**Kick-off: in-line planetary gearbox for NEMA 23 motors**

Builders of small conveyors and guided vehicles buy our motors, then ask for lower speed and more torque on the same axis. We need a planetary gearbox that bolts between motor and machine. Plan for 1,500 a year.

**Duty**
- Ratio 5:1, output turning the same way as the motor, either direction, up to 3,000 rpm in.
- Rated for 25 N m at the output, with 40 N m peaks. Our motors give only 3 N m and 200 W, but braking and bumps come back through the shaft.
- 300 N sideways at the middle of the key, with 200 N endways in either direction.
- Backlash at the output no more than 20 arcmin.
- 10,000 hours at rated load without regreasing.
- Indoor use with dust and splashes: IP54 for the gears.

**Fixed interfaces**
- Machine: pilot 40 h7 x 2.5 mm, four M5 threads 10 deep on a 52 mm circle. Shaft 14 h7, ending 35 mm from the mounting face, with a DIN 6885 A keyway 5 x 25 and an M4 end thread.
- Motor: 38.1 mm spigot up to 2 mm high, M4 screws on a 47.14 mm square, plain shaft 8 x 21 mm.

**Limits**
- At most 65 mm from motor face to machine face, and within a 70 mm square.
- At most 1.0 kg, because vehicles carry several.
- A customer must be able to change the motor with hand tools, without opening the gears.
- Works cost below 140 euros, assembled.

We are a small precision gear shop. There is no budget for casting or forging dies, and one fitter with a bench press builds every unit.

# The design

**What the torque does inside**

With the ring gear fixed and the planet carrier as output, the ratio is one plus ring teeth over sun teeth, and the output follows the motor. A 40 N m peak puts 40 / 5 = 8 N m on the sun. The machine holds the gearbox by its front face, so the joint behind that face carries the full 40 N m. The joint at the motor end carries only the 8 N m. These two figures decide much of the casing.

**Teeth that fit in 70 mm**

Sun, planets and ring have 18, 27 and 72 teeth: 1 + 72 / 18 = 5. Sun plus ring makes 90, which divides by three, so three planets sit 120 degrees apart.

Module 0.6 gives a 43.2 mm ring pitch circle. The same teeth at module 0.8 have roots at 59.6 mm. With the case screws outside them, the body grows to about 75 mm, over the limit.

At the peak each sun mesh carries 8,000 / (3 x 5.4) = 494 N. Over the 10 mm planet width, root stress is 494 / (10 x 0.6 x 0.31) = 266 MPa, moderate for case-hardened 20MnCr5. Teeth are straight: helical ones would run quieter, but need a dearer broach and add end thrust.

**A ring gear that is also the casing**

A toothed ring pressed into a sleeve adds a piece and another fit between the teeth and the carrier's axis. I cut the teeth directly in the middle of the casing, a 42CrMo4 ring 58 mm across. Its rear register takes the motor adapter and its front rim enters the output housing.

Four M4 screws enter it from each end. At 4.8 N m a screw pulls about 4.8 / (0.16 x 0.004) = 7.5 kN. The front joint then holds 4 x 7,500 x 0.12 x 0.026 = 94 N m by friction. Under a 7 mm head that is 313 MPa, too much for aluminium, so the output housing is C45 steel.

The adapter sees little torque, so 2 N m per screw is enough there and it can be 6061-T6. In steel it would weigh about 0.41 kg instead of 0.14, and the unit would pass 1.0 kg.

**Carrying the shaft in 57 mm**

Two bearings ahead of the carrier are simple to mount. But the motor shaft and the sun's shank already fix where the gears start, so a second 11 mm bearing in front makes the unit 68 mm long. I put one bearing on each side of the carrier instead: a 6202 in front and a 6804 behind, 27.5 mm apart. The 6804 uses length that the input needs anyway, and its 20 mm bore lets the input hub pass inside the carrier's tail.

A pull on the shaft goes through the front bearing to a lip in the housing. A push goes through the rear bearing and a shim to the adapter. The fitter chooses the shim to leave 0.05 mm of end play.

**Planets on loose needles**

A sintered bronze bush on a 6 mm pin would see 617 N over 6 x 10 mm, or 10.3 MPa, at 0.50 m/s. The product, 5.2 MPa m/s, is about three times what such bushes usually stand. Twelve 2 mm needles run between the pin and the planet's ground bore instead. The pins are bought bearing rollers, which saves making a hardened race. They press into both carrier walls and are shut in by a step in front and a keeper ring behind.

**Gripping an 8 mm shaft**

The sun's root circle is 9.3 mm, so a sun bored for the motor shaft would have 0.65 mm of wall. The sun therefore has a solid shank, pressed into a separate hub that grips the motor shaft.

The hub has two jaws on a slit neck, closed by two opposed M4 screws. At a friction of 0.12 they hold 0.12 x 15,000 x 0.008 = 14 N m, less what it takes to bend the jaws. An 8 mm side hole in the adapter reaches one screw; half a turn of the hub brings the other into line. The motor recess is 38.12 mm, so the motor can settle on the hub's axis before its own screws are tightened.

**Keeping grease in**

Sealed bearings close both ends. A 1 mm O-ring, squeezed from 1.0 to 0.8 mm, closes the rear joint, and flange sealant the front one. The sun's shank plugs the hub.

**Making 1,500 a year without dies**

Everything made here starts as bar or tube.

- The housing is turned with its rim seat and bearing seat in one chucking.
- The adapter is turned from both sides of a square blank.
- The ring is turned, broached, nitrided and ground, so its teeth are open at both ends.
- The shaft and carrier are one piece, turned and milled, with the pin holes reamed in both walls in one set-up.
- The hub is turned, slit and ground.
- Sun and planets are hobbed, case-hardened and ground.

Bearings, needles, pins, washers, shims, circlips, O-ring and screws are bought.

**Order at the bench**

1. Stick the needles into the planets with grease, slide planets and washers into the carrier, and press in the pins.
2. Add the keeper ring and the rear bearing.
3. Press the front bearing into the housing, press in the shaft and fit its circlip.
4. Pass the ring gear over the planets onto the sealant and screw it down.
5. Press the sun into the hub and start the clamp screws. Fit input bearing, bore circlip, hub and shaft circlip in the adapter.
6. Lay in shim, O-ring and grease, join the halves and tighten the rear screws.

**Check against the brief**

- Ratio and direction: met, 5:1, same way.
- Torque: to be tested. By calculation, tooth roots see 266 MPa at the 40 N m peak and the front joint holds 94 N m. The clamp and the sun's press fit (estimated at 18 N m) must hold 8 N m.
- Shaft loads: met by calculation. 300 N at the middle of the key puts 300 x 51 / 27.5 = 556 N on the front bearing and 256 N on the rear, well under their static ratings of about 3.7 and 2.3 kN. The shaft's 14 mm root sees 17 MPa in bending and, at 40 N m, 74 MPa in shear, low for 42CrMo4 even with a notch factor of 3.
- Speed of 3,000 rpm: met for the bearings; the input one, a sealed 6902, usually allows over 10,000 rpm. Heating is to be tested.
- Life: met for the bearings by calculation. The needles, rated 7.4 kN, see 617 N at 1,600 rpm, about 41,000 h. The rear bearing is worst under a push: about 440 N against 4.0 kN at 600 rpm, some 20,000 h. Pitting of the tooth flanks is still to be calculated. Grease life and tooth wear are to be tested.
- Backlash: tooth play gives (0.05 + 0.04) / 2 / 13.5 = 0.0033 rad, or 11.5 arcmin, and needle play brings it to 12 to 15. To be measured on each unit.
- IP54 for the gears: to be tested.
- Interfaces: met, for the 8 x 21 shaft only. A 14 mm shaft would run into the clamp screws.
- Length: met, 57 mm. Width: met, 60 mm. Mass: met, 905 g.
- Motor change: met, with hex keys and the gears closed.
- Cost: not costed, so the 140 euros are not shown; part prices and the fitter's time must be added up before release. Straight teeth, bought pins and a toothed casing serve it.
- Shop limits: met; no casting or forging dies, and press fits suited to a bench press.

Weak spots still open:

- The clamp room is open until the installer plugs the side hole. The plug isn't in the model yet and must come with the unit.
- The hub's neck is estimated at 715 MPa at the loosest shaft fit, close to yield, so the clamp must never be tightened empty. The neck must become longer, for which the 65 mm limit leaves room, and its stress be reworked with the 8 N m included.
- The housing's screw counterbores leave a 0.35 mm skin at the rim. A slightly larger body, within the 70 mm, has to thicken it.
- Bearing seats held to 0.01 mm and ring teeth to 0.02 mm are at the edge of the processes and need first-article inspection.
- At 90% efficiency, 200 W leaves 20 W of heat, mostly for the machine's plate to take; to be tested.

design.py (build123d, millimetres) builds the pieces and their assembly, and ends with product, the parts list, where each made piece names the folder of its shop programs. Its other words: bodies: what moves as one, the first standing still; joins: how the copies of a body hold; joints: a tree, each at 0 in the pose drawn; flexible: thin and springy; couples: gears, screws, belts and cables; order: each copy with the way it comes from, and how far; show: about six seconds of the product at work; stands: false if it is held, hung or bolted down; mounted: what a wall, door or bench holds; planet: wheels on a carrier; part_of: the larger machine; carries: the load of its use; yearly: how many are made in a year; spec: the ratings, loads, sizes and flows of such a product; fills: oil, gas, sand, potting or vacuum in a vessel, not drawn; tolerances: datums, sizes and fits that matter, by piece.

FILE: design.py
"""Round-flange planetary gearbox: 60 mm frame, one stage, 5 : 1, for a NEMA 23 motor."""
from math import acos, cos, degrees, pi, radians, sqrt, tan

from build123d import *


# Casing
BODY_D, RING_D, TAPER_L = 60, 58, 5
ADAPTER_L, RING_L, HOUSING_L = 19.5, 22, 15.5
FLANGE_W, FLANGE_CORNER_D, FLANGE_CORNER_L = 60, 80, 11.5
ACCESS_D, ACCESS_Z, CLAMP_X = 8, 7, 7.3  # the side hole, which leads to a clamp screw
REGISTER_D, REGISTER_L, REGISTER_LEAD, REGISTER_PLAY = 45, 4.5, 0.8, 0.01  # in the back of the ring gear
SPIGOT_D, SPIGOT_L, BOSS_D, BOSS_L = REGISTER_D - REGISTER_PLAY, 4, 41, 9  # on the adapter
RIM_SEAT_D, RIM_SEAT_L, RIM_SEAT_LEAD, ROOM_D, ROOM_L = 46.5, 2.5, 0.2, 41, 6.5  # in the back of the housing
RIM_D, RIM_L = RIM_SEAT_D - REGISTER_PLAY, 2  # on the front of the ring gear, whose face takes flange sealant
ORING_CORD, GLAND_D, GLAND_W, GLAND_AT = 1, 43.4, 1.4, 1.2
EDGE = 0.3  # lead-in on fits

# Output face: planetary 60 (spigot 40 h7, 4 x M5 on 52, shaft 14 h7 x 35, keyway DIN 6885 A 5 x 25)
PILOT_D, PILOT_L, HOLE_CIRCLE = 40, 2.5, 52
MOUNT_THREAD, END_THREAD, END_SINK, CENTRE_ANGLE = 5, 4, 5, 60
MOUNT_DEPTH, MOUNT_DRILLED, END_DEPTH, END_DRILLED = 10, 12.5, 8, 11
SHAFT_D, SHAFT_L, SHAFT_CHAMFER, SHAFT_FILLET = 14, 35, 0.5, 0.3
BEARING_BORE, JOURNAL_PROUD, JOURNAL_LEAD_D, JOURNAL_LEAD_L = 15, 4, 14.7, 0.5
KEY_W, KEY_L, KEY_DEPTH, KEY_FROM_END = 5, 25, 3, 3
KEY_LIMITS = [-0.03, 0]  # N9, on the width
TAP_DRILL = {4: 3.3, 5: 4.2}
PITCH = {4: 0.7, 5: 0.8}

# Motor face: NEMA 23 (spigot 38.1, holes on a 47.14 square), for motors with the 8 x 21 shaft only
RECESS_D, RECESS_L, MOTOR_SQUARE = 38.12, 2.5, 47.14  # H7: the play lets the motor settle on the hub's axis
MOTOR_THREAD, MOTOR_DEPTH, MOTOR_DRILLED = 4, 8, 10
MOTOR_SHAFT_D, MOTOR_SHAFT_ROOM = 8, 23  # a 14 mm servo shaft would not pass between the clamp screws
CLAMP_ROOM_D, CLAMP_ROOM_L = 32, 10

# Screws: ISO 4762 M4, class 12.9; 4.8 N m in the housing and the clamp, 2 N m in the aluminium adapter
SCREW_D, HEAD_D, HEAD_L, SOCKET_AF, SOCKET_L = 4, 7, 4, 3, 2.2
CASE_SCREW_L, CLAMP_SCREW_L = 16, 12
SCREW_ANGLE, CLEAR_D = -22.5, 4.3
COUNTERBORE_D = 7.3  # a little smaller, so that it does not break out at the rim
SCREW_GRIP, RING_TAP_DEPTH = 10.5, 8

# Gears: ratio 1 + 72 / 18
MODULE, PRESSURE_ANGLE, PLANETS = 0.6, 20, 3
SUN_TEETH, PLANET_TEETH = 18, 27
RING_TEETH = SUN_TEETH + 2 * PLANET_TEETH
RATIO = 1 + RING_TEETH / SUN_TEETH
ORBIT_R = MODULE * (SUN_TEETH + PLANET_TEETH) / 2
SUN_D, PLANET_D, RING_BORE = MODULE * (SUN_TEETH + 2), MODULE * (PLANET_TEETH + 2), MODULE * (RING_TEETH - 2)
THINNING = {SUN_TEETH: 0.03, PLANET_TEETH: 0.02, RING_TEETH: 0.02}  # with the needles' play, 12 to 15 arcmin at the output
RUN_OUT = 0.02  # of each gear's teeth; gears are roll-tested after hardening and matched in sets
ROOT_R, TOOTH_CHAMFER, CASE_DEPTH = 0.2, 0.4, 0.2 * MODULE
SUN_W, PLANET_W = 11.5, 10
SUN_SEAT, SUN_SEAT_L, SHANK_L = 8.5, 9, 8.5
SHANK_D = SUN_SEAT + 0.03  # both ground; the press fit holds 18 N m at its loosest

# Ball bearings: a 6202 and a 6804 either side of the carrier, a 6902 on the hub
FRONT_LAND, FRONT_SEAL_D, FRONT_LIP_D, FRONT_LIP_L = 20, 28.5, 32, 1
SEAL_SUNK, SEAL_T = 0.2, 0.4
FRONT_OD, FRONT_W = 35, 11
REAR_BORE, REAR_OD, REAR_W, REAR_LAND, REAR_SEAL_D = 20, 32, 7, 23.8, 29.4
SLIM_OD, SLIM_W, SLIM_LAND, SLIM_SEAL_D = 28, 7, 19.2, 25
FRONT_SEAT, JOURNAL_D, TAIL_D = FRONT_OD - 0.01, BEARING_BORE + 0.005, REAR_BORE + 0.005  # M6 seat, k5 journals
LIP_D, COLLAR_D, ABUTMENT_L, RELIEF = 26, 18, 0.4, 0.3  # shoulders and grinding reliefs
SHIM_D, SHIM_T, END_PLAY = 31.5, 0.5, 0.05  # behind the sliding 6804; chosen from 0.35 to 0.9 to leave this play

# Circlips: 15 x 1 with long lugs in a DIN 471 groove, and DIN 472 28 x 1.2
CLIP_T, CLIP_GROOVE_D, CLIP_GROOVE_W = 1, 14.3, 1.1
CLIP_BACK, CLIP_LUG, CLIP_LUG_W, CLIP_GAP, CLIP_HOLE = 2.2, 4.2, 3.2, 2, 1.7
BORE_CLIP_T, BORE_GROOVE_D, BORE_GROOVE_W = 1.2, 29.4, 1.3
BORE_CLIP_BACK, BORE_CLIP_LUG, BORE_CLIP_GAP, BORE_CLIP_HOLE = 2.9, 4.8, 5.4, 2

# Carrier
PIN_D, PIN_L, PIN_HOLE = 6, 16, 5.98  # a bearing roller as the needles' inner race, pressed in flush with the back wall
PIN_DRILL, PIN_DRILLED, PIN_VENT = 5.8, PIN_L + 0.5, 4  # the hole steps down in the front wall and stops the pin
NEEDLE_D, NEEDLE_L, NEEDLES = 2, 9.8, 12  # full complement: C = 7.4 kN, 41,000 h at rated torque and speed
PLANET_BORE = PIN_D + 2 * NEEDLE_D + 0.005  # the needles' outer race
WASHER_D, WASHER_T, PLANET_FLOAT = 12, 0.5, 0.2
KEEPER_D, KEEPER_T = 28, 0.5  # a ring between the carrier and the rear bearing, which shuts the pins in
CARRIER_D, CARRIER_L, CARRIER_BORE, TAIL_L = 39, 17.6, 16, 7.2
WINDOW_W, WINDOW_H, WINDOW_R, WINDOW_FLOOR = 21, PLANET_W + 2 * WASHER_T + PLANET_FLOAT, 3.2, 4
WINDOW_AT = PIN_L / 2
CARRIER_BORE_L = WINDOW_AT + WINDOW_H / 2 + 0.7
KEY_ANGLE = -90  # the keyway and the first planet

# Input hub
HUB_BORE = MOTOR_SHAFT_D + 0.01  # H6: a sliding fit, also under the pressed bearing
JAW_D, JAW_L, NECK_D, NECK_L, COLLAR_L = 25, 8.4, 12, 1.8, 0.8
NECK_R, SLIT_W, CLAMP_SEAT, HUB_RELIEF_L = 0.85, 1, 6, 2
NOSE_D, NOSE_CHAMFER = 14.9, 0.7  # passes the bearing, though the sun's shank swells it
HUB_SEAT = JAW_L + NECK_L + COLLAR_L
SLIT_L = HUB_SEAT + HUB_RELIEF_L  # it ends with the grinding relief, so the journal stays whole

# Heights above the motor face
Z_HOUSING = ADAPTER_L + RING_L
Z_FACE = Z_HOUSING + HOUSING_L
Z_FRONT = Z_FACE + PILOT_L - FRONT_LIP_L - FRONT_W
Z_CARRIER = Z_FRONT - ABUTMENT_L - CARRIER_L
Z_REAR = Z_CARRIER - KEEPER_T - REAR_W
Z_SHIM = Z_REAR - END_PLAY - SHIM_T
Z_MESH = Z_CARRIER + WINDOW_AT
Z_HUB = RECESS_L
Z_INPUT = Z_HUB + HUB_SEAT
Z_SUN = MOTOR_SHAFT_ROOM + SHANK_L
HUB_L = Z_SUN - Z_HUB

# Along the output shaft, from the carrier's back
SHAFT_GROOVE = Z_FRONT + FRONT_W - Z_CARRIER
SHAFT_STEP = Z_FACE + JOURNAL_PROUD - Z_CARRIER
SHAFT_END = Z_FACE + SHAFT_L - Z_CARRIER

SCREW_PLACES = PolarLocations(HOLE_CIRCLE / 2, 4, SCREW_ANGLE).locations
MOUNT_PLACES = PolarLocations(HOLE_CIRCLE / 2, 4).locations
MOTOR_PLACES = GridLocations(MOTOR_SQUARE, MOTOR_SQUARE, 2, 2).locations
CLAMP_PLACES = [at * Pos(0, -CLAMP_SEAT, JAW_L / 2) * Rot(X=90) for at in PolarLocations(CLAMP_X, 2)]
PIN_PLACES = PolarLocations(ORBIT_R, PLANETS).locations
PLANET_PLACES = [Rot(Z=KEY_ANGLE) * at for at in PIN_PLACES]
NEEDLE_PLACES = [at * place for at in PLANET_PLACES for place in PolarLocations((PIN_D + PLANET_BORE) / 4, NEEDLES)]
UP = (Align.CENTER, Align.CENTER, Align.MIN)


def half_section(corners):
    """The sketch of a turned piece, from its (diameter, height) corners."""
    with BuildSketch(Plane.XZ) as section:
        with BuildLine():
            Polyline([(d / 2, z) for d, z in corners], close=True)
        make_face()
    return section.sketch


def journal_groove(z, floor=CLIP_GROOVE_D, beyond=JOURNAL_D):
    return [(floor, z), (floor, z + CLIP_GROOVE_W), (beyond, z + CLIP_GROOVE_W)]


def tooth_end(tip_d, face, way, outward=1):
    """Corners of the lead-in on a gear's tips, from its face to beyond the tips."""
    return [(tip_d - outward * 2 * TOOTH_CHAMFER, face), (tip_d + outward * 2 * TOOTH_CHAMFER, face + way * 2 * TOOTH_CHAMFER)]


def gear_outline(teeth, internal=False):
    """An involute wheel with a tooth on +x; internal: the opening of a ring, with a gap on +x."""
    pitch_r, alpha = MODULE * teeth / 2, radians(PRESSURE_ANGLE)
    base_r = pitch_r * cos(alpha)
    inner_r = pitch_r - MODULE * (1 if internal else 1.25)
    outer_r = pitch_r + MODULE * (1.25 if internal else 1)
    width = pi * MODULE / 2 + THINNING[teeth] * (1 if internal else -1)

    def flank(r, side):
        roll = acos(min(1, base_r / r))
        angle = width / (2 * pitch_r) + tan(alpha) - alpha - tan(roll) + roll
        return Vector(r, 0).rotate(Axis.Z, side * degrees(angle))

    start_r, foot_r = max(base_r, inner_r - MODULE / 4), inner_r - MODULE / 2
    with BuildSketch() as tooth:
        with BuildLine():
            for side in (-1, 1):
                Spline([flank(start_r + (outer_r - start_r) * k / 5, side) for k in range(6)])
            ThreePointArc(flank(outer_r, -1), (outer_r, 0), flank(outer_r, 1))
            Polyline(flank(start_r, -1), flank(foot_r, -1), flank(foot_r, 1), flank(start_r, 1))
        make_face()
    with BuildSketch() as wheel:
        Circle(inner_r)
        with PolarLocations(0, teeth):
            add(tooth.sketch)
        root_r = outer_r if internal else inner_r
        fillet([v for v in wheel.vertices() if abs(Vector(v).length - root_r) < 0.001], ROOT_R)
    return wheel.sketch


def make_output_housing():
    """Origin: the face that seats on the ring gear."""
    top = HOUSING_L + PILOT_L
    section = half_section([
        (FRONT_LIP_D, top), (PILOT_D, top), (PILOT_D, HOUSING_L), (BODY_D, HOUSING_L), (BODY_D, TAPER_L), (RING_D, 0),
        (RIM_SEAT_D + 2 * RIM_SEAT_LEAD, 0), (RIM_SEAT_D, RIM_SEAT_LEAD), (RIM_SEAT_D, RIM_SEAT_L), (ROOM_D, RIM_SEAT_L), (ROOM_D, ROOM_L),
        (FRONT_SEAT + 2 * EDGE, ROOM_L), (FRONT_SEAT, ROOM_L + EDGE), (FRONT_SEAT, top - FRONT_LIP_L), (FRONT_LIP_D, top - FRONT_LIP_L)])
    with BuildPart() as housing:
        revolve(section, Axis.Z)
        with Locations((0, 0, HOUSING_L)):
            with Locations(SCREW_PLACES):
                CounterBoreHole(CLEAR_D / 2, COUNTERBORE_D / 2, HOUSING_L - SCREW_GRIP)
            with Locations(MOUNT_PLACES):
                CounterBoreHole(TAP_DRILL[MOUNT_THREAD] / 2, MOUNT_THREAD / 2, MOUNT_DEPTH, MOUNT_DRILLED)
    return housing.part


def make_ring_gear():
    """Origin: the face toward the motor."""
    top = RING_L + RIM_L
    section = half_section([
        (0, REGISTER_L), (REGISTER_D, REGISTER_L), (REGISTER_D, REGISTER_LEAD), (REGISTER_D + 2 * EDGE, 0), (RING_D, 0),
        (RING_D, RING_L), (RIM_D, RING_L), (RIM_D, top - EDGE), (RIM_D - 2 * EDGE, top),
        *tooth_end(RING_BORE, top, -1, outward=-1), (0, RING_L)])
    teeth = gear_outline(RING_TEETH, internal=True)
    with BuildPart() as ring:
        revolve(section, Axis.Z)
        extrude(teeth, top, mode=Mode.SUBTRACT)
        with Locations(SCREW_PLACES):
            Hole(TAP_DRILL[SCREW_D] / 2)
            with Locations((0, 0, 0), (0, 0, RING_L - RING_TAP_DEPTH)):
                Cylinder(SCREW_D / 2, RING_TAP_DEPTH, align=UP, mode=Mode.SUBTRACT)
    return ring.part


def make_motor_adapter():
    """Origin: the motor face."""
    lip, groove = Z_INPUT + SLIM_W, Z_INPUT - BORE_GROOVE_W
    gland, step, top = ADAPTER_L + GLAND_AT, ADAPTER_L + SPIGOT_L, ADAPTER_L + BOSS_L
    section = half_section([
        (RECESS_D + 2 * EDGE, 0), (FLANGE_CORNER_D, 0), (FLANGE_CORNER_D, FLANGE_CORNER_L),
        (BODY_D, ADAPTER_L - TAPER_L), (RING_D, ADAPTER_L), (SPIGOT_D, ADAPTER_L),
        (SPIGOT_D, gland), (GLAND_D, gland), (GLAND_D, gland + GLAND_W), (SPIGOT_D, gland + GLAND_W),
        (SPIGOT_D, step - EDGE), (SPIGOT_D - 2 * EDGE, step), (BOSS_D, step), (BOSS_D, top),
        (REAR_OD + 2 * EDGE, top), (REAR_OD, top - EDGE), (REAR_OD, Z_SHIM),
        (LIP_D, Z_SHIM), (LIP_D, lip), (SLIM_OD, lip), (SLIM_OD, Z_INPUT), (BORE_GROOVE_D, Z_INPUT),
        (BORE_GROOVE_D, groove), (SLIM_OD, groove), (SLIM_OD, CLAMP_ROOM_L + EDGE), (SLIM_OD + 2 * EDGE, CLAMP_ROOM_L),
        (CLAMP_ROOM_D, CLAMP_ROOM_L), (CLAMP_ROOM_D, RECESS_L), (RECESS_D, RECESS_L), (RECESS_D, EDGE)])
    with BuildPart() as adapter:
        revolve(section, Axis.Z)
        Box(FLANGE_W, FLANGE_W, top, align=UP, mode=Mode.INTERSECT)
        with Locations(SCREW_PLACES), Locations(Rot(X=180)):
            CounterBoreHole(CLEAR_D / 2, COUNTERBORE_D / 2, ADAPTER_L - SCREW_GRIP)
        with Locations(MOTOR_PLACES), Locations(Rot(X=180)):
            CounterBoreHole(TAP_DRILL[MOTOR_THREAD] / 2, MOTOR_THREAD / 2, MOTOR_DEPTH, MOTOR_DRILLED)
        with BuildSketch(Plane.XZ), Locations((CLAMP_X, ACCESS_Z)):
            Circle(ACCESS_D / 2)
        extrude(amount=FLANGE_W / 2, mode=Mode.SUBTRACT)
    return adapter.part


def make_output_shaft():
    """Shaft and two-walled carrier in one. Origin: the carrier's back; keyway and first window on +x."""
    abutment = CARRIER_L + ABUTMENT_L
    section = half_section([
        (0, CARRIER_BORE_L), (CARRIER_BORE, CARRIER_BORE_L), (CARRIER_BORE, EDGE - TAIL_L), (CARRIER_BORE + 2 * EDGE, -TAIL_L),
        (TAIL_D - 2 * EDGE, -TAIL_L), (TAIL_D, 2 * EDGE - TAIL_L), (TAIL_D, -CLIP_GROOVE_W),
        *journal_groove(-CLIP_GROOVE_W, REAR_BORE - RELIEF, CARRIER_D), (CARRIER_D, CARRIER_L),
        (FRONT_LAND + 2 * ABUTMENT_L, CARRIER_L), (FRONT_LAND, abutment), *journal_groove(abutment, BEARING_BORE - RELIEF),
        (JOURNAL_D, SHAFT_GROOVE), *journal_groove(SHAFT_GROOVE), (JOURNAL_D, SHAFT_STEP - JOURNAL_LEAD_L),
        (JOURNAL_LEAD_D, SHAFT_STEP), (SHAFT_D, SHAFT_STEP), (SHAFT_D, SHAFT_END), (0, SHAFT_END)])
    with BuildPart() as shaft:
        revolve(section, Axis.Z)
        root, end = shaft.edges().filter_by(GeomType.CIRCLE).filter_by(lambda e: abs(2 * e.radius - SHAFT_D) < 0.001).sort_by(Axis.Z)
        fillet(root, SHAFT_FILLET)
        chamfer(end, SHAFT_CHAMFER)
        with BuildSketch(*[Plane.YZ.rotated((0, 0, k * 360 / PLANETS)).offset(WINDOW_FLOOR) for k in range(PLANETS)]):
            with Locations((0, WINDOW_AT)):
                RectangleRounded(WINDOW_W, WINDOW_H, WINDOW_R)
        extrude(amount=CARRIER_D / 2, mode=Mode.SUBTRACT)
        with Locations(PIN_PLACES), Locations(Rot(X=180)):
            CounterBoreHole(PIN_VENT / 2, PIN_DRILL / 2, PIN_DRILLED)
            Hole(PIN_HOLE / 2, PIN_L)
        with BuildSketch(Plane.YZ.offset(SHAFT_D / 2)), Locations((0, SHAFT_END - KEY_FROM_END - KEY_L / 2)):
            SlotOverall(KEY_L, KEY_W, rotation=90)
        extrude(amount=-KEY_DEPTH, mode=Mode.SUBTRACT)
        with Locations((0, 0, SHAFT_END)):
            CounterSinkHole(END_THREAD / 2, END_SINK / 2, END_DEPTH, CENTRE_ANGLE)
            Hole(TAP_DRILL[END_THREAD] / 2, END_DRILLED)
    return shaft.part


def make_input_hub():
    """Two jaws on a thin neck, drawn onto the motor shaft by two opposed screws. Origin: the motor end."""
    collar, groove, floor = HUB_SEAT - COLLAR_L, HUB_SEAT + SLIM_W, HUB_L - SUN_SEAT_L
    section = half_section([
        (HUB_BORE, EDGE), (HUB_BORE + 2 * EDGE, 0), (JAW_D, 0), (JAW_D, JAW_L), (NECK_D, JAW_L),
        (NECK_D, collar), (COLLAR_D, collar), (COLLAR_D, HUB_SEAT), (BEARING_BORE - RELIEF, HUB_SEAT),
        (BEARING_BORE - RELIEF, SLIT_L), (JOURNAL_D, SLIT_L), (JOURNAL_D, groove),
        *journal_groove(groove, beyond=NOSE_D), (NOSE_D, HUB_L - NOSE_CHAMFER), (NOSE_D - 2 * NOSE_CHAMFER, HUB_L),
        (SUN_SEAT + EDGE, HUB_L), (SUN_SEAT, HUB_L - EDGE), (SUN_SEAT, floor), (HUB_BORE, floor - EDGE)])
    with BuildPart() as hub:
        revolve(section, Axis.Z)
        fillet(hub.edges().filter_by(GeomType.CIRCLE).filter_by(lambda e: abs(2 * e.radius - NECK_D) < 0.001), NECK_R)
        Box(JAW_D, SLIT_W, SLIT_L, align=UP, mode=Mode.SUBTRACT)
        with Locations(CLAMP_PLACES):
            Cylinder(COUNTERBORE_D / 2, JAW_D / 2, align=UP, mode=Mode.SUBTRACT)
            Hole(CLEAR_D / 2, CLAMP_SEAT)
            Hole(SCREW_D / 2)
    return hub.part


def make_sun_gear():
    """Origin: the shoulder that seats on the hub. The shank lies under the roots, so the hob runs out."""
    teeth = gear_outline(SUN_TEETH)
    blank = half_section([(0, SUN_W), *tooth_end(SUN_D, SUN_W, -1), (SUN_D + 2 * TOOTH_CHAMFER, 0), (0, 0)])
    with BuildPart() as sun:
        revolve(blank, Axis.Z)
        extrude(teeth, SUN_W, mode=Mode.INTERSECT)
        with BuildSketch():
            Circle(SHANK_D / 2)
        extrude(amount=-SHANK_L)
        chamfer(sun.edges().sort_by(Axis.Z)[0], EDGE)
    return sun.part


def make_planet_gear():
    teeth = gear_outline(PLANET_TEETH)
    blank = half_section([(0, PLANET_W), *tooth_end(PLANET_D, PLANET_W, -1), *reversed(tooth_end(PLANET_D, 0, 1)), (0, 0)])
    with BuildPart() as planet:
        revolve(blank, Axis.Z)
        extrude(teeth, PLANET_W, mode=Mode.INTERSECT)
        Hole(PLANET_BORE / 2)
        chamfer(planet.edges(Select.LAST).filter_by(GeomType.CIRCLE), EDGE)
    return planet.part


# Bought pieces

def make_washer(bore, outside, width):
    with BuildPart() as washer:
        Cylinder(outside / 2, width, align=UP)
        Hole(bore / 2)
    return washer.part


def make_inner_ring(bore, land, width):
    with BuildPart() as ring:
        Cylinder(land / 2, width, align=UP)
        Hole(bore / 2)
        chamfer(ring.edges(Select.LAST).filter_by(GeomType.CIRCLE), EDGE)
    return ring.part


def make_outer_ring(land, seal, outside, width, sunk):
    with BuildPart() as ring:
        Cylinder(outside / 2, width, align=UP)
        chamfer(ring.edges().filter_by(GeomType.CIRCLE), EDGE)
        Hole(land / 2 + 0.05)
        with Locations((0, 0, 0), (0, 0, width)):
            Cylinder(seal / 2, 2 * sunk, mode=Mode.SUBTRACT)
    return ring.part


def make_roller(d, length, corner):
    with BuildPart() as roller:
        Cylinder(d / 2, length)
        chamfer(roller.edges().filter_by(GeomType.CIRCLE), corner)
    return roller.part


def make_shaft_circlip():
    """The gap is on +x."""
    inner, across = CLIP_GROOVE_D / 2, (CLIP_GAP + CLIP_LUG_W) / 2
    outer = inner + CLIP_LUG
    with BuildPart() as clip:
        with BuildSketch() as flat:
            with Locations((-0.2 * CLIP_BACK, 0)):
                Circle(inner + 0.8 * CLIP_BACK)
            with Locations((outer, 0)):
                Rectangle(outer, CLIP_GAP + 2 * CLIP_LUG_W)
                Rectangle(outer, CLIP_GAP, mode=Mode.SUBTRACT)
            Circle(outer, mode=Mode.INTERSECT)
            Circle(inner, mode=Mode.SUBTRACT)
            fillet(flat.vertices(), EDGE)
            with Locations((sqrt((outer - CLIP_HOLE) ** 2 - across**2), 0)), GridLocations(0, 2 * across, 1, 2):
                Circle(CLIP_HOLE / 2, mode=Mode.SUBTRACT)
        extrude(amount=CLIP_T)
    return clip.part


def make_bore_circlip():
    """The gap is on +x."""
    outer = BORE_GROOVE_D / 2
    eye, across = outer - BORE_CLIP_LUG + BORE_CLIP_HOLE, BORE_CLIP_GAP / 2 + BORE_CLIP_HOLE
    with BuildPart() as clip:
        with BuildSketch():
            Circle(outer)
            with Locations((0.2 * BORE_CLIP_BACK, 0)):
                Circle(outer - 0.8 * BORE_CLIP_BACK, mode=Mode.SUBTRACT)
            with Locations((outer, 0)):
                Rectangle(outer, BORE_CLIP_GAP + BORE_CLIP_HOLE, mode=Mode.SUBTRACT)
            with Locations((sqrt(eye**2 - across**2), 0)), GridLocations(0, 2 * across, 1, 2):
                Circle(BORE_CLIP_HOLE)
                Circle(BORE_CLIP_HOLE / 2, mode=Mode.SUBTRACT)
        extrude(amount=BORE_CLIP_T)
    return clip.part


def make_o_ring():
    with BuildPart() as ring:
        Torus((GLAND_D + ORING_CORD) / 2, ORING_CORD / 2)
    return ring.part


def make_screw(length):
    with BuildPart() as screw:
        Cylinder(HEAD_D / 2, HEAD_L, align=UP)
        with Locations((0, 0, -length)):
            Cylinder(SCREW_D / 2, length, align=UP)
        ends = screw.edges().filter_by(GeomType.CIRCLE).sort_by(Axis.Z)
        chamfer([ends[0], ends[-1]], EDGE)
        with BuildSketch(Plane.XY.offset(HEAD_L)):
            RegularPolygon(SOCKET_AF / 2, 6, major_radius=False)
        extrude(amount=-SOCKET_L, mode=Mode.SUBTRACT)
    return screw.part


if __name__ == "__main__":
    planet, needle, pin = make_planet_gear(), make_roller(NEEDLE_D, NEEDLE_L, EDGE / 2), make_roller(PIN_D, PIN_L, EDGE)
    washer = make_washer(PIN_D + 0.06, WASHER_D, WASHER_T)
    front_outer = make_outer_ring(FRONT_LAND, FRONT_SEAL_D, FRONT_OD, FRONT_W, SEAL_SUNK + SEAL_T)
    front_seal = make_washer(FRONT_LAND + 0.1, FRONT_SEAL_D, SEAL_T)
    slim_outer = make_outer_ring(SLIM_LAND, SLIM_SEAL_D, SLIM_OD, SLIM_W, SEAL_SUNK)
    slim_inner = make_inner_ring(BEARING_BORE, SLIM_LAND, SLIM_W)
    circlip = make_shaft_circlip()
    case_screw, clamp_screw = make_screw(CASE_SCREW_L), make_screw(CLAMP_SCREW_L)
    assembly = Compound(children=[
        Pos(Z=0) * make_motor_adapter(),  # Motor adapter-1
        Pos(Z=ADAPTER_L) * make_ring_gear(),  # Ring gear-1
        Pos(Z=Z_HOUSING) * make_output_housing(),  # Output housing-1
        Pos(Z=Z_CARRIER) * Rot(Z=KEY_ANGLE) * make_output_shaft(),  # Output shaft-1
        Pos(Z=Z_HUB) * make_input_hub(),  # Input hub-1
        Pos(Z=Z_SUN) * Rot(Z=KEY_ANGLE) * make_sun_gear(),  # Sun gear-1
        *[at * Pos(Z=Z_MESH - PLANET_W / 2) * planet for at in PLANET_PLACES],  # Planet gear
        *[at * Pos(Z=Z_MESH) * needle for at in NEEDLE_PLACES],  # Needle roller
        *[at * Pos(Z=Z_MESH) * pin for at in PLANET_PLACES],  # Planet pin
        *[at * Pos(Z=Z_MESH - WINDOW_H / 2) * washer for at in PLANET_PLACES],  # Thrust washer
        *[at * Pos(Z=Z_MESH + WINDOW_H / 2 - WASHER_T) * washer for at in PLANET_PLACES],  # Thrust washer
        Pos(Z=Z_FRONT) * front_outer,  # Front bearing outer ring-1
        Pos(Z=Z_FRONT) * make_inner_ring(BEARING_BORE, FRONT_LAND, FRONT_W),  # Front bearing inner ring-1
        Pos(Z=Z_FRONT + FRONT_W - SEAL_SUNK - SEAL_T) * front_seal,  # Front bearing seal-1
        Pos(Z=Z_FRONT + SEAL_SUNK) * front_seal,  # Front bearing seal-2
        Pos(Z=Z_CARRIER - KEEPER_T) * make_washer(REAR_BORE + 0.06, KEEPER_D, KEEPER_T),  # Pin keeper ring-1
        Pos(Z=Z_SHIM) * make_washer(LIP_D, SHIM_D, SHIM_T),  # Shim-1
        Pos(Z=Z_REAR) * make_outer_ring(REAR_LAND, REAR_SEAL_D, REAR_OD, REAR_W, SEAL_SUNK),  # Rear bearing outer ring-1
        Pos(Z=Z_REAR) * make_inner_ring(REAR_BORE, REAR_LAND, REAR_W),  # Rear bearing inner ring-1
        Pos(Z=Z_INPUT) * slim_outer,  # Input bearing outer ring-1
        Pos(Z=Z_INPUT) * slim_inner,  # Input bearing inner ring-1
        Pos(Z=Z_FRONT + FRONT_W) * circlip,  # Shaft circlip-1
        Pos(Z=Z_INPUT + SLIM_W) * circlip,  # Shaft circlip-2
        Pos(Z=Z_INPUT - BORE_CLIP_T) * make_bore_circlip(),  # Bore circlip-1
        Pos(Z=ADAPTER_L + GLAND_AT + GLAND_W / 2) * make_o_ring(),  # O-ring-1
        *[at * Pos(Z=Z_HOUSING + SCREW_GRIP) * case_screw for at in SCREW_PLACES],  # Case screw, thread lock
        *[at * Pos(Z=ADAPTER_L - SCREW_GRIP) * Rot(X=180) * case_screw for at in SCREW_PLACES],  # Case screw, thread lock
        *[Pos(Z=Z_HUB) * at * clamp_screw for at in CLAMP_PLACES],  # Clamp screw, thread lock
    ])


def copies(name, first, last):
    return [f"{name}-{n}" for n in range(first, last + 1)]


def hinge(body, on, at):
    return {"name": body, "type": "hinge", "on": on, "moves": body, "at": at, "axis": [0, 0, 1]}


def put(names, way, travel):
    return {"put": names, "from": way, "travel": travel}


def pattern(places, z, position, **limits):
    return [{"at": [at.position.X, at.position.Y, z], "position": position, **limits} for at in places]


ABOVE, BELOW = [0, 0, 1], [0, 0, -1]
STATIONS = {n: at.position for n, at in enumerate(PLANET_PLACES, 1)}
PLANET_TURNS = -(1 - 1 / RATIO) * SUN_TEETH / PLANET_TEETH  # on its pin, for one turn of the input
RATED_NM, EFFICIENCY, SIDE_LOAD, THRUST = 25, 0.9, 300, 200

product = {
    "name": "Round-flange planetary gearbox, 60 mm frame, 5:1",
    "yearly": 1500,
    "pieces": {
        "Motor adapter": {"folder": "motor_adapter", "material": "aluminium 6061-T6", "finish": "#2a2a2c anodised"},
        "Ring gear": {"folder": "ring_gear", "material": "alloy steel 42CrMo4", "finish": "#f2eec2 zinc steel"},
        "Output housing": {"folder": "output_housing", "material": "steel C45", "finish": "#d6d6d8 steel"},
        "Output shaft": {"folder": "output_shaft", "material": "alloy steel 42CrMo4", "finish": "#c4c4c6 steel"},
        "Input hub": {"folder": "input_hub", "material": "alloy steel 42CrMo4", "finish": "steel"},
        "Sun gear": {"folder": "sun_gear", "material": "case-hardening steel 20MnCr5", "finish": "steel"},
        "Planet gear": {"folder": "planet_gear", "material": "case-hardening steel 20MnCr5", "finish": "steel"},
        "Front bearing outer ring": {"bought": "sealed ball bearing 6202-2RS C3, 15 x 35 x 11", "finish": "bright steel"},
        "Front bearing inner ring": {"bought": "sealed ball bearing 6202-2RS C3, 15 x 35 x 11", "finish": "bright steel"},
        "Front bearing seal": {"bought": "sealed ball bearing 6202-2RS C3, 15 x 35 x 11", "material": "rubber HNBR", "finish": "black rubber"},
        "Rear bearing outer ring": {"bought": "sealed ball bearing 6804-2RS C3, 20 x 32 x 7", "finish": "bright steel"},
        "Rear bearing inner ring": {"bought": "sealed ball bearing 6804-2RS C3, 20 x 32 x 7", "finish": "bright steel"},
        "Input bearing outer ring": {"bought": "sealed ball bearing 6902-2RS C3, 15 x 28 x 7", "finish": "bright steel"},
        "Input bearing inner ring": {"bought": "sealed ball bearing 6902-2RS C3, 15 x 28 x 7", "finish": "bright steel"},
        "Needle roller": {"bought": "needle roller 2 x 9.8 G2, DIN 5402-3, sorted 0 to -0.002", "material": "bearing steel 100Cr6", "finish": "ground steel", "grams": 0.24},
        "Planet pin": {"bought": "hardened bearing roller 6 x 16, sorted 0 to -0.002", "material": "hardened steel, 60 HRC", "finish": "ground steel", "grams": 3.5},
        "Thrust washer": {"bought": "hardened thrust washer 6 x 12 x 0.5", "material": "hardened spring steel", "finish": "steel", "grams": 0.3},
        "Pin keeper ring": {"bought": "shim ring 20 x 28 x 0.5, steel, DIN 988", "material": "steel strip, cold rolled", "finish": "steel", "grams": 1.2},
        "Shim": {"bought": "bearing shim 26 x 31.5 x 0.5, from a set in steps of 0.05", "material": "steel strip, cold rolled", "finish": "steel", "grams": 1},
        "Shaft circlip": {"bought": "long-lugged shaft circlip 15 x 1", "material": "spring steel", "finish": "blackened spring steel", "grams": 0.7, "flexible": True},
        "Bore circlip": {"bought": "bore circlip DIN 472 28 x 1.2, groove 29.4 x 1.3", "material": "spring steel", "finish": "blackened spring steel", "grams": 1.8, "flexible": True},
        "O-ring": {"bought": "ORING 43x1", "material": "rubber NBR", "finish": "black rubber"},
        "Case screw, thread lock": {"bought": f"ISO4762 M{SCREW_D}x{CASE_SCREW_L}", "finish": "blackened steel"},
        "Clamp screw, thread lock": {"bought": f"ISO4762 M{SCREW_D}x{CLAMP_SCREW_L}", "finish": "blackened steel"},
    },
    "bodies": {
        "casing": ["Motor adapter-1", "Ring gear-1", "Output housing-1"],
        "input": ["Input hub-1", "Sun gear-1", "Input bearing inner ring-1", "Shaft circlip-2",
                  *copies("Clamp screw, thread lock", 1, 2)],
        # Needles and thrust washers are free to turn on the pins, but ride with the carrier here
        "output": ["Output shaft-1", "Front bearing inner ring-1", "Rear bearing inner ring-1", "Pin keeper ring-1", "Shaft circlip-1",
                   *copies("Planet pin", 1, PLANETS), *copies("Needle roller", 1, PLANETS * NEEDLES), *copies("Thrust washer", 1, 2 * PLANETS)],
        **{f"planet {n}": [f"Planet gear-{n}"] for n in STATIONS},
    },
    "joins": [
        ["Sun gear-1", "Input hub-1", "press"],
        ["Input bearing inner ring-1", "Input hub-1", "press"],
        ["Front bearing outer ring-1", "Output housing-1", "press"],  # a transition fit, between the lip and the carrier
        *[[f"{which} bearing inner ring-1", "Output shaft-1", "press"] for which in ("Front", "Rear")],
        *[[f"Planet pin-{n}", "Output shaft-1", "press"] for n in STATIONS],
    ],
    "joints": [
        hinge("input", "casing", [0, 0, Z_INPUT + SLIM_W / 2]),
        hinge("output", "casing", [0, 0, Z_FRONT]),
        *[hinge(f"planet {n}", "output", [at.X, at.Y, Z_MESH]) for n, at in STATIONS.items()],
    ],
    "couples": [
        *[{"follows": f"planet {n}", "drive": "input", "ratio": PLANET_TURNS, "between": [f"Planet gear-{n}", "Sun gear-1"], "planet": True}
          for n in STATIONS],
        # All three planets roll in the fixed ring and drive the carrier; one is named
        {"follows": "output", "drive": "planet 1", "ratio": -PLANET_TEETH / RING_TEETH, "between": ["Ring gear-1", "Planet gear-1"], "planet": True},
    ],
    "order": [
        *[{"group": f"planet set {n}", "steps": [
            {"put": [f"Planet gear-{n}"]},
            *[put([name], ABOVE, 15) for name in copies("Needle roller", (n - 1) * NEEDLES + 1, n * NEEDLES)],  # stuck in with grease
            put([f"Thrust washer-{n}"], BELOW, 5),
            put([f"Thrust washer-{n + PLANETS}"], ABOVE, 5)]} for n in STATIONS],
        {"group": "carrier", "steps": [
            {"put": ["Output shaft-1"]},
            *[put([f"@planet set {n}"], list(at.normalized()), 25) for n, at in STATIONS.items()],
            put(copies("Planet pin", 1, PLANETS), BELOW, 25),
            put(["Pin keeper ring-1"], BELOW, 15),
            put(["Rear bearing outer ring-1", "Rear bearing inner ring-1"], BELOW, 15)]},
        {"group": "output end", "steps": [
            {"put": ["Output housing-1"]},
            put(["Front bearing outer ring-1", "Front bearing inner ring-1", *copies("Front bearing seal", 1, 2)], BELOW, 25),
            put(["@carrier"], BELOW, 60),
            put(["Shaft circlip-1"], ABOVE, 40),
            put(["Ring gear-1"], BELOW, 30),  # on anaerobic flange sealant
            put(copies("Case screw, thread lock", 1, 4), ABOVE, 25)]},
        {"group": "hub", "steps": [
            {"put": ["Input hub-1"]},
            put(["Sun gear-1"], ABOVE, 10),
            put(["Clamp screw, thread lock-1"], [0, -1, 0], 25),
            put(["Clamp screw, thread lock-2"], [0, 1, 0], 25)]},
        {"put": ["Motor adapter-1"]},
        put(["Input bearing outer ring-1", "Input bearing inner ring-1"], BELOW, 25),
        put(["Bore circlip-1"], BELOW, 20),
        put(["@hub"], BELOW, 50),
        put(["Shaft circlip-2"], ABOVE, 25),
        put(["Shim-1"], ABOVE, 25),
        put(["O-ring-1"], ABOVE, 25),
        put(["@output end"], ABOVE, 30),
        put(copies("Case screw, thread lock", 5, 8), BELOW, 30),
    ],
    "show": [{"move": {"input": 360 * RATIO}, "seconds": 6, "steady": True}],
    "fills": [{"in": "Ring gear-1", "of": "synthetic grease", "litres": 0.004}],
    "tolerances": {
        "Output housing": {"general": "ISO 2768-fH", "datums": [[HOLE_CIRCLE / 2, 0, 0], [RIM_SEAT_D / 2, 0, 1]], "features": [
            {"at": [PILOT_D / 2, 0, HOUSING_L + 1], "size": "h7", "position": 0.03},
            {"at": [RIM_SEAT_D / 2, 0, 1], "size": "H6"},
            {"at": [FRONT_SEAT / 2, 0, HOUSING_L], "size": "JS6", "position": 0.01, "ra": 0.8},
            {"at": [FRONT_LIP_D / 2 + 0.5, 0, HOUSING_L + PILOT_L - FRONT_LIP_L], "place": 0.03},
            *pattern(SCREW_PLACES, 1, 0.1), *pattern(SCREW_PLACES, HOUSING_L - 1, 0.1)]},
        "Ring gear": {"general": "ISO 2768-fH", "datums": [[HOLE_CIRCLE / 2, 0, 0], [REGISTER_D / 2, 0, REGISTER_L / 2]], "features": [
            {"at": [REGISTER_D / 2, 0, REGISTER_L / 2], "size": "H5", "ra": 0.8},
            {"at": [RIM_D / 2, 0, RING_L + 1], "size": "js5", "position": 0.01},
            {"at": [0, 0, RING_L / 2], "d": RING_BORE, "position": RUN_OUT},
            {"at": [HOLE_CIRCLE / 2, 0, RING_L], "place": 0.03},
            *pattern(SCREW_PLACES, 1, 0.1), *pattern(SCREW_PLACES, RING_L - 1, 0.1)]},
        "Output shaft": {"general": "ISO 2768-fH", "datums": [[FRONT_LAND / 2 - 1, 0, CARRIER_L + ABUTMENT_L], [JOURNAL_D / 2, 0, SHAFT_GROOVE - 1]], "features": [
            {"at": [-SHAFT_D / 2, 0, SHAFT_END - KEY_L], "size": "h7", "position": 0.02, "ra": 0.8},
            {"at": [SHAFT_D / 2 - 1, 0, SHAFT_END - KEY_FROM_END], "size": KEY_LIMITS},
            {"at": [JOURNAL_D / 2, 0, SHAFT_GROOVE - 1], "size": "js5", "ra": 0.4},
            {"at": [TAIL_D / 2, 0, -TAIL_L / 2], "size": "js5", "position": 0.01, "ra": 0.4},
            {"at": [-ORBIT_R, 0, 0], "place": 0.03},
            *pattern(PIN_PLACES, 1, 0.02, size="H6"), *pattern(PIN_PLACES, PIN_L - 1, 0.02, size="H6")]},
        "Motor adapter": {"general": "ISO 2768-fH", "datums": [[HOLE_CIRCLE / 2, 0, ADAPTER_L], [SPIGOT_D / 2, 0, ADAPTER_L + GLAND_AT / 2]], "features": [
            {"at": [SPIGOT_D / 2, 0, ADAPTER_L + GLAND_AT / 2], "size": "js6"},
            {"at": [GLAND_D / 2, 0, ADAPTER_L + GLAND_AT + GLAND_W / 2], "size": "h9"},
            {"at": [REAR_OD / 2, 0, Z_REAR + 1], "size": "H6", "position": 0.01, "ra": 0.8},
            {"at": [SLIM_OD / 2, 0, Z_INPUT + 1], "size": "H6", "position": 0.02, "ra": 0.8},
            {"at": [RECESS_D / 2, 0, RECESS_L / 2], "size": "H7", "position": 0.02},
            {"at": [SHIM_D / 2 - 1, 0, Z_SHIM], "place": 0.03},
            {"at": [LIP_D / 2 + 0.5, 0, Z_INPUT + SLIM_W], "place": 0.05},
            *pattern(SCREW_PLACES, 1, 0.1), *pattern(SCREW_PLACES, ADAPTER_L - 1, 0.1)]},
        "Input hub": {"general": "ISO 2768-fH", "datums": [[0, COLLAR_D / 2 - 0.5, HUB_SEAT], [0, JOURNAL_D / 2, HUB_SEAT + SLIM_W / 2]], "features": [
            {"at": [0, JOURNAL_D / 2, HUB_SEAT + SLIM_W / 2], "size": "js5", "ra": 0.4},
            {"at": [0, HUB_BORE / 2, HUB_SEAT + SLIM_W / 2], "size": "H6", "position": 0.01, "ra": 0.8},
            {"at": [0, SUN_SEAT / 2, HUB_L - SHANK_L / 2], "size": "H5", "position": 0.01, "ra": 0.4},
            {"at": [0, CLIP_GROOVE_D / 2 + 0.1, HUB_SEAT + SLIM_W + CLIP_GROOVE_W], "place": 0.03}]},
        "Sun gear": {"general": "ISO 2768-fH", "datums": [[SHANK_D / 2 + 0.2, 0, 0], [0, SHANK_D / 2, -SHANK_L / 2]], "features": [
            {"at": [0, SHANK_D / 2, -SHANK_L / 2], "size": "js5", "ra": 0.4},
            {"at": [SUN_D / 2, 0, SUN_W / 2], "position": RUN_OUT}]},
        "Planet gear": {"general": "ISO 2768-fH", "datums": [[WASHER_D / 2, 0, 0], [PLANET_BORE / 2, 0, PLANET_W / 2]], "features": [
            {"at": [PLANET_BORE / 2, 0, PLANET_W / 2], "size": "JS5", "ra": 0.2},
            {"at": [PLANET_D / 2, 0, PLANET_W / 2], "position": RUN_OUT},
            {"at": [WASHER_D / 2, 0, PLANET_W], "place": 0.02}]},
    },
    "part_of": "motor-driven machine axis",
    "stands": False, "mounted": ["Output housing-1"],
    "carries": [{"on": ["Output shaft-1"], "newtons": SIDE_LOAD, "way": [1, 0, 0]}, {"on": ["Output shaft-1"], "newtons": THRUST}],
    "spec": {
        # IP54 holds for the gear room; the clamp room is open until the fitter plugs the side hole
        "size": [FLANGE_W, FLANGE_W, Z_FACE + SHAFT_L], "grams": 905, "rpm": 3000, "ip": 54, "celsius": [-10, 90],
        "mates": [["Output housing-1", "planetary 60"], ["Output shaft-1", "keyed shaft 14"], ["Motor adapter-1", "NEMA 23 mount"]],
        # "rated" is the input torque that the gearbox may take; a NEMA 23 motor itself gives about 3 N m
        "work": [{"drive": "input", "by": "motor", "out": "output", "travel": 360 / RATIO, "newtons": 1000 * RATED_NM,
                  "rated": round(1000 * RATED_NM / RATIO / EFFICIENCY, -2)}],
        "loads": [{"joint": "output", "newton_metres": RATED_NM}],
    },
}
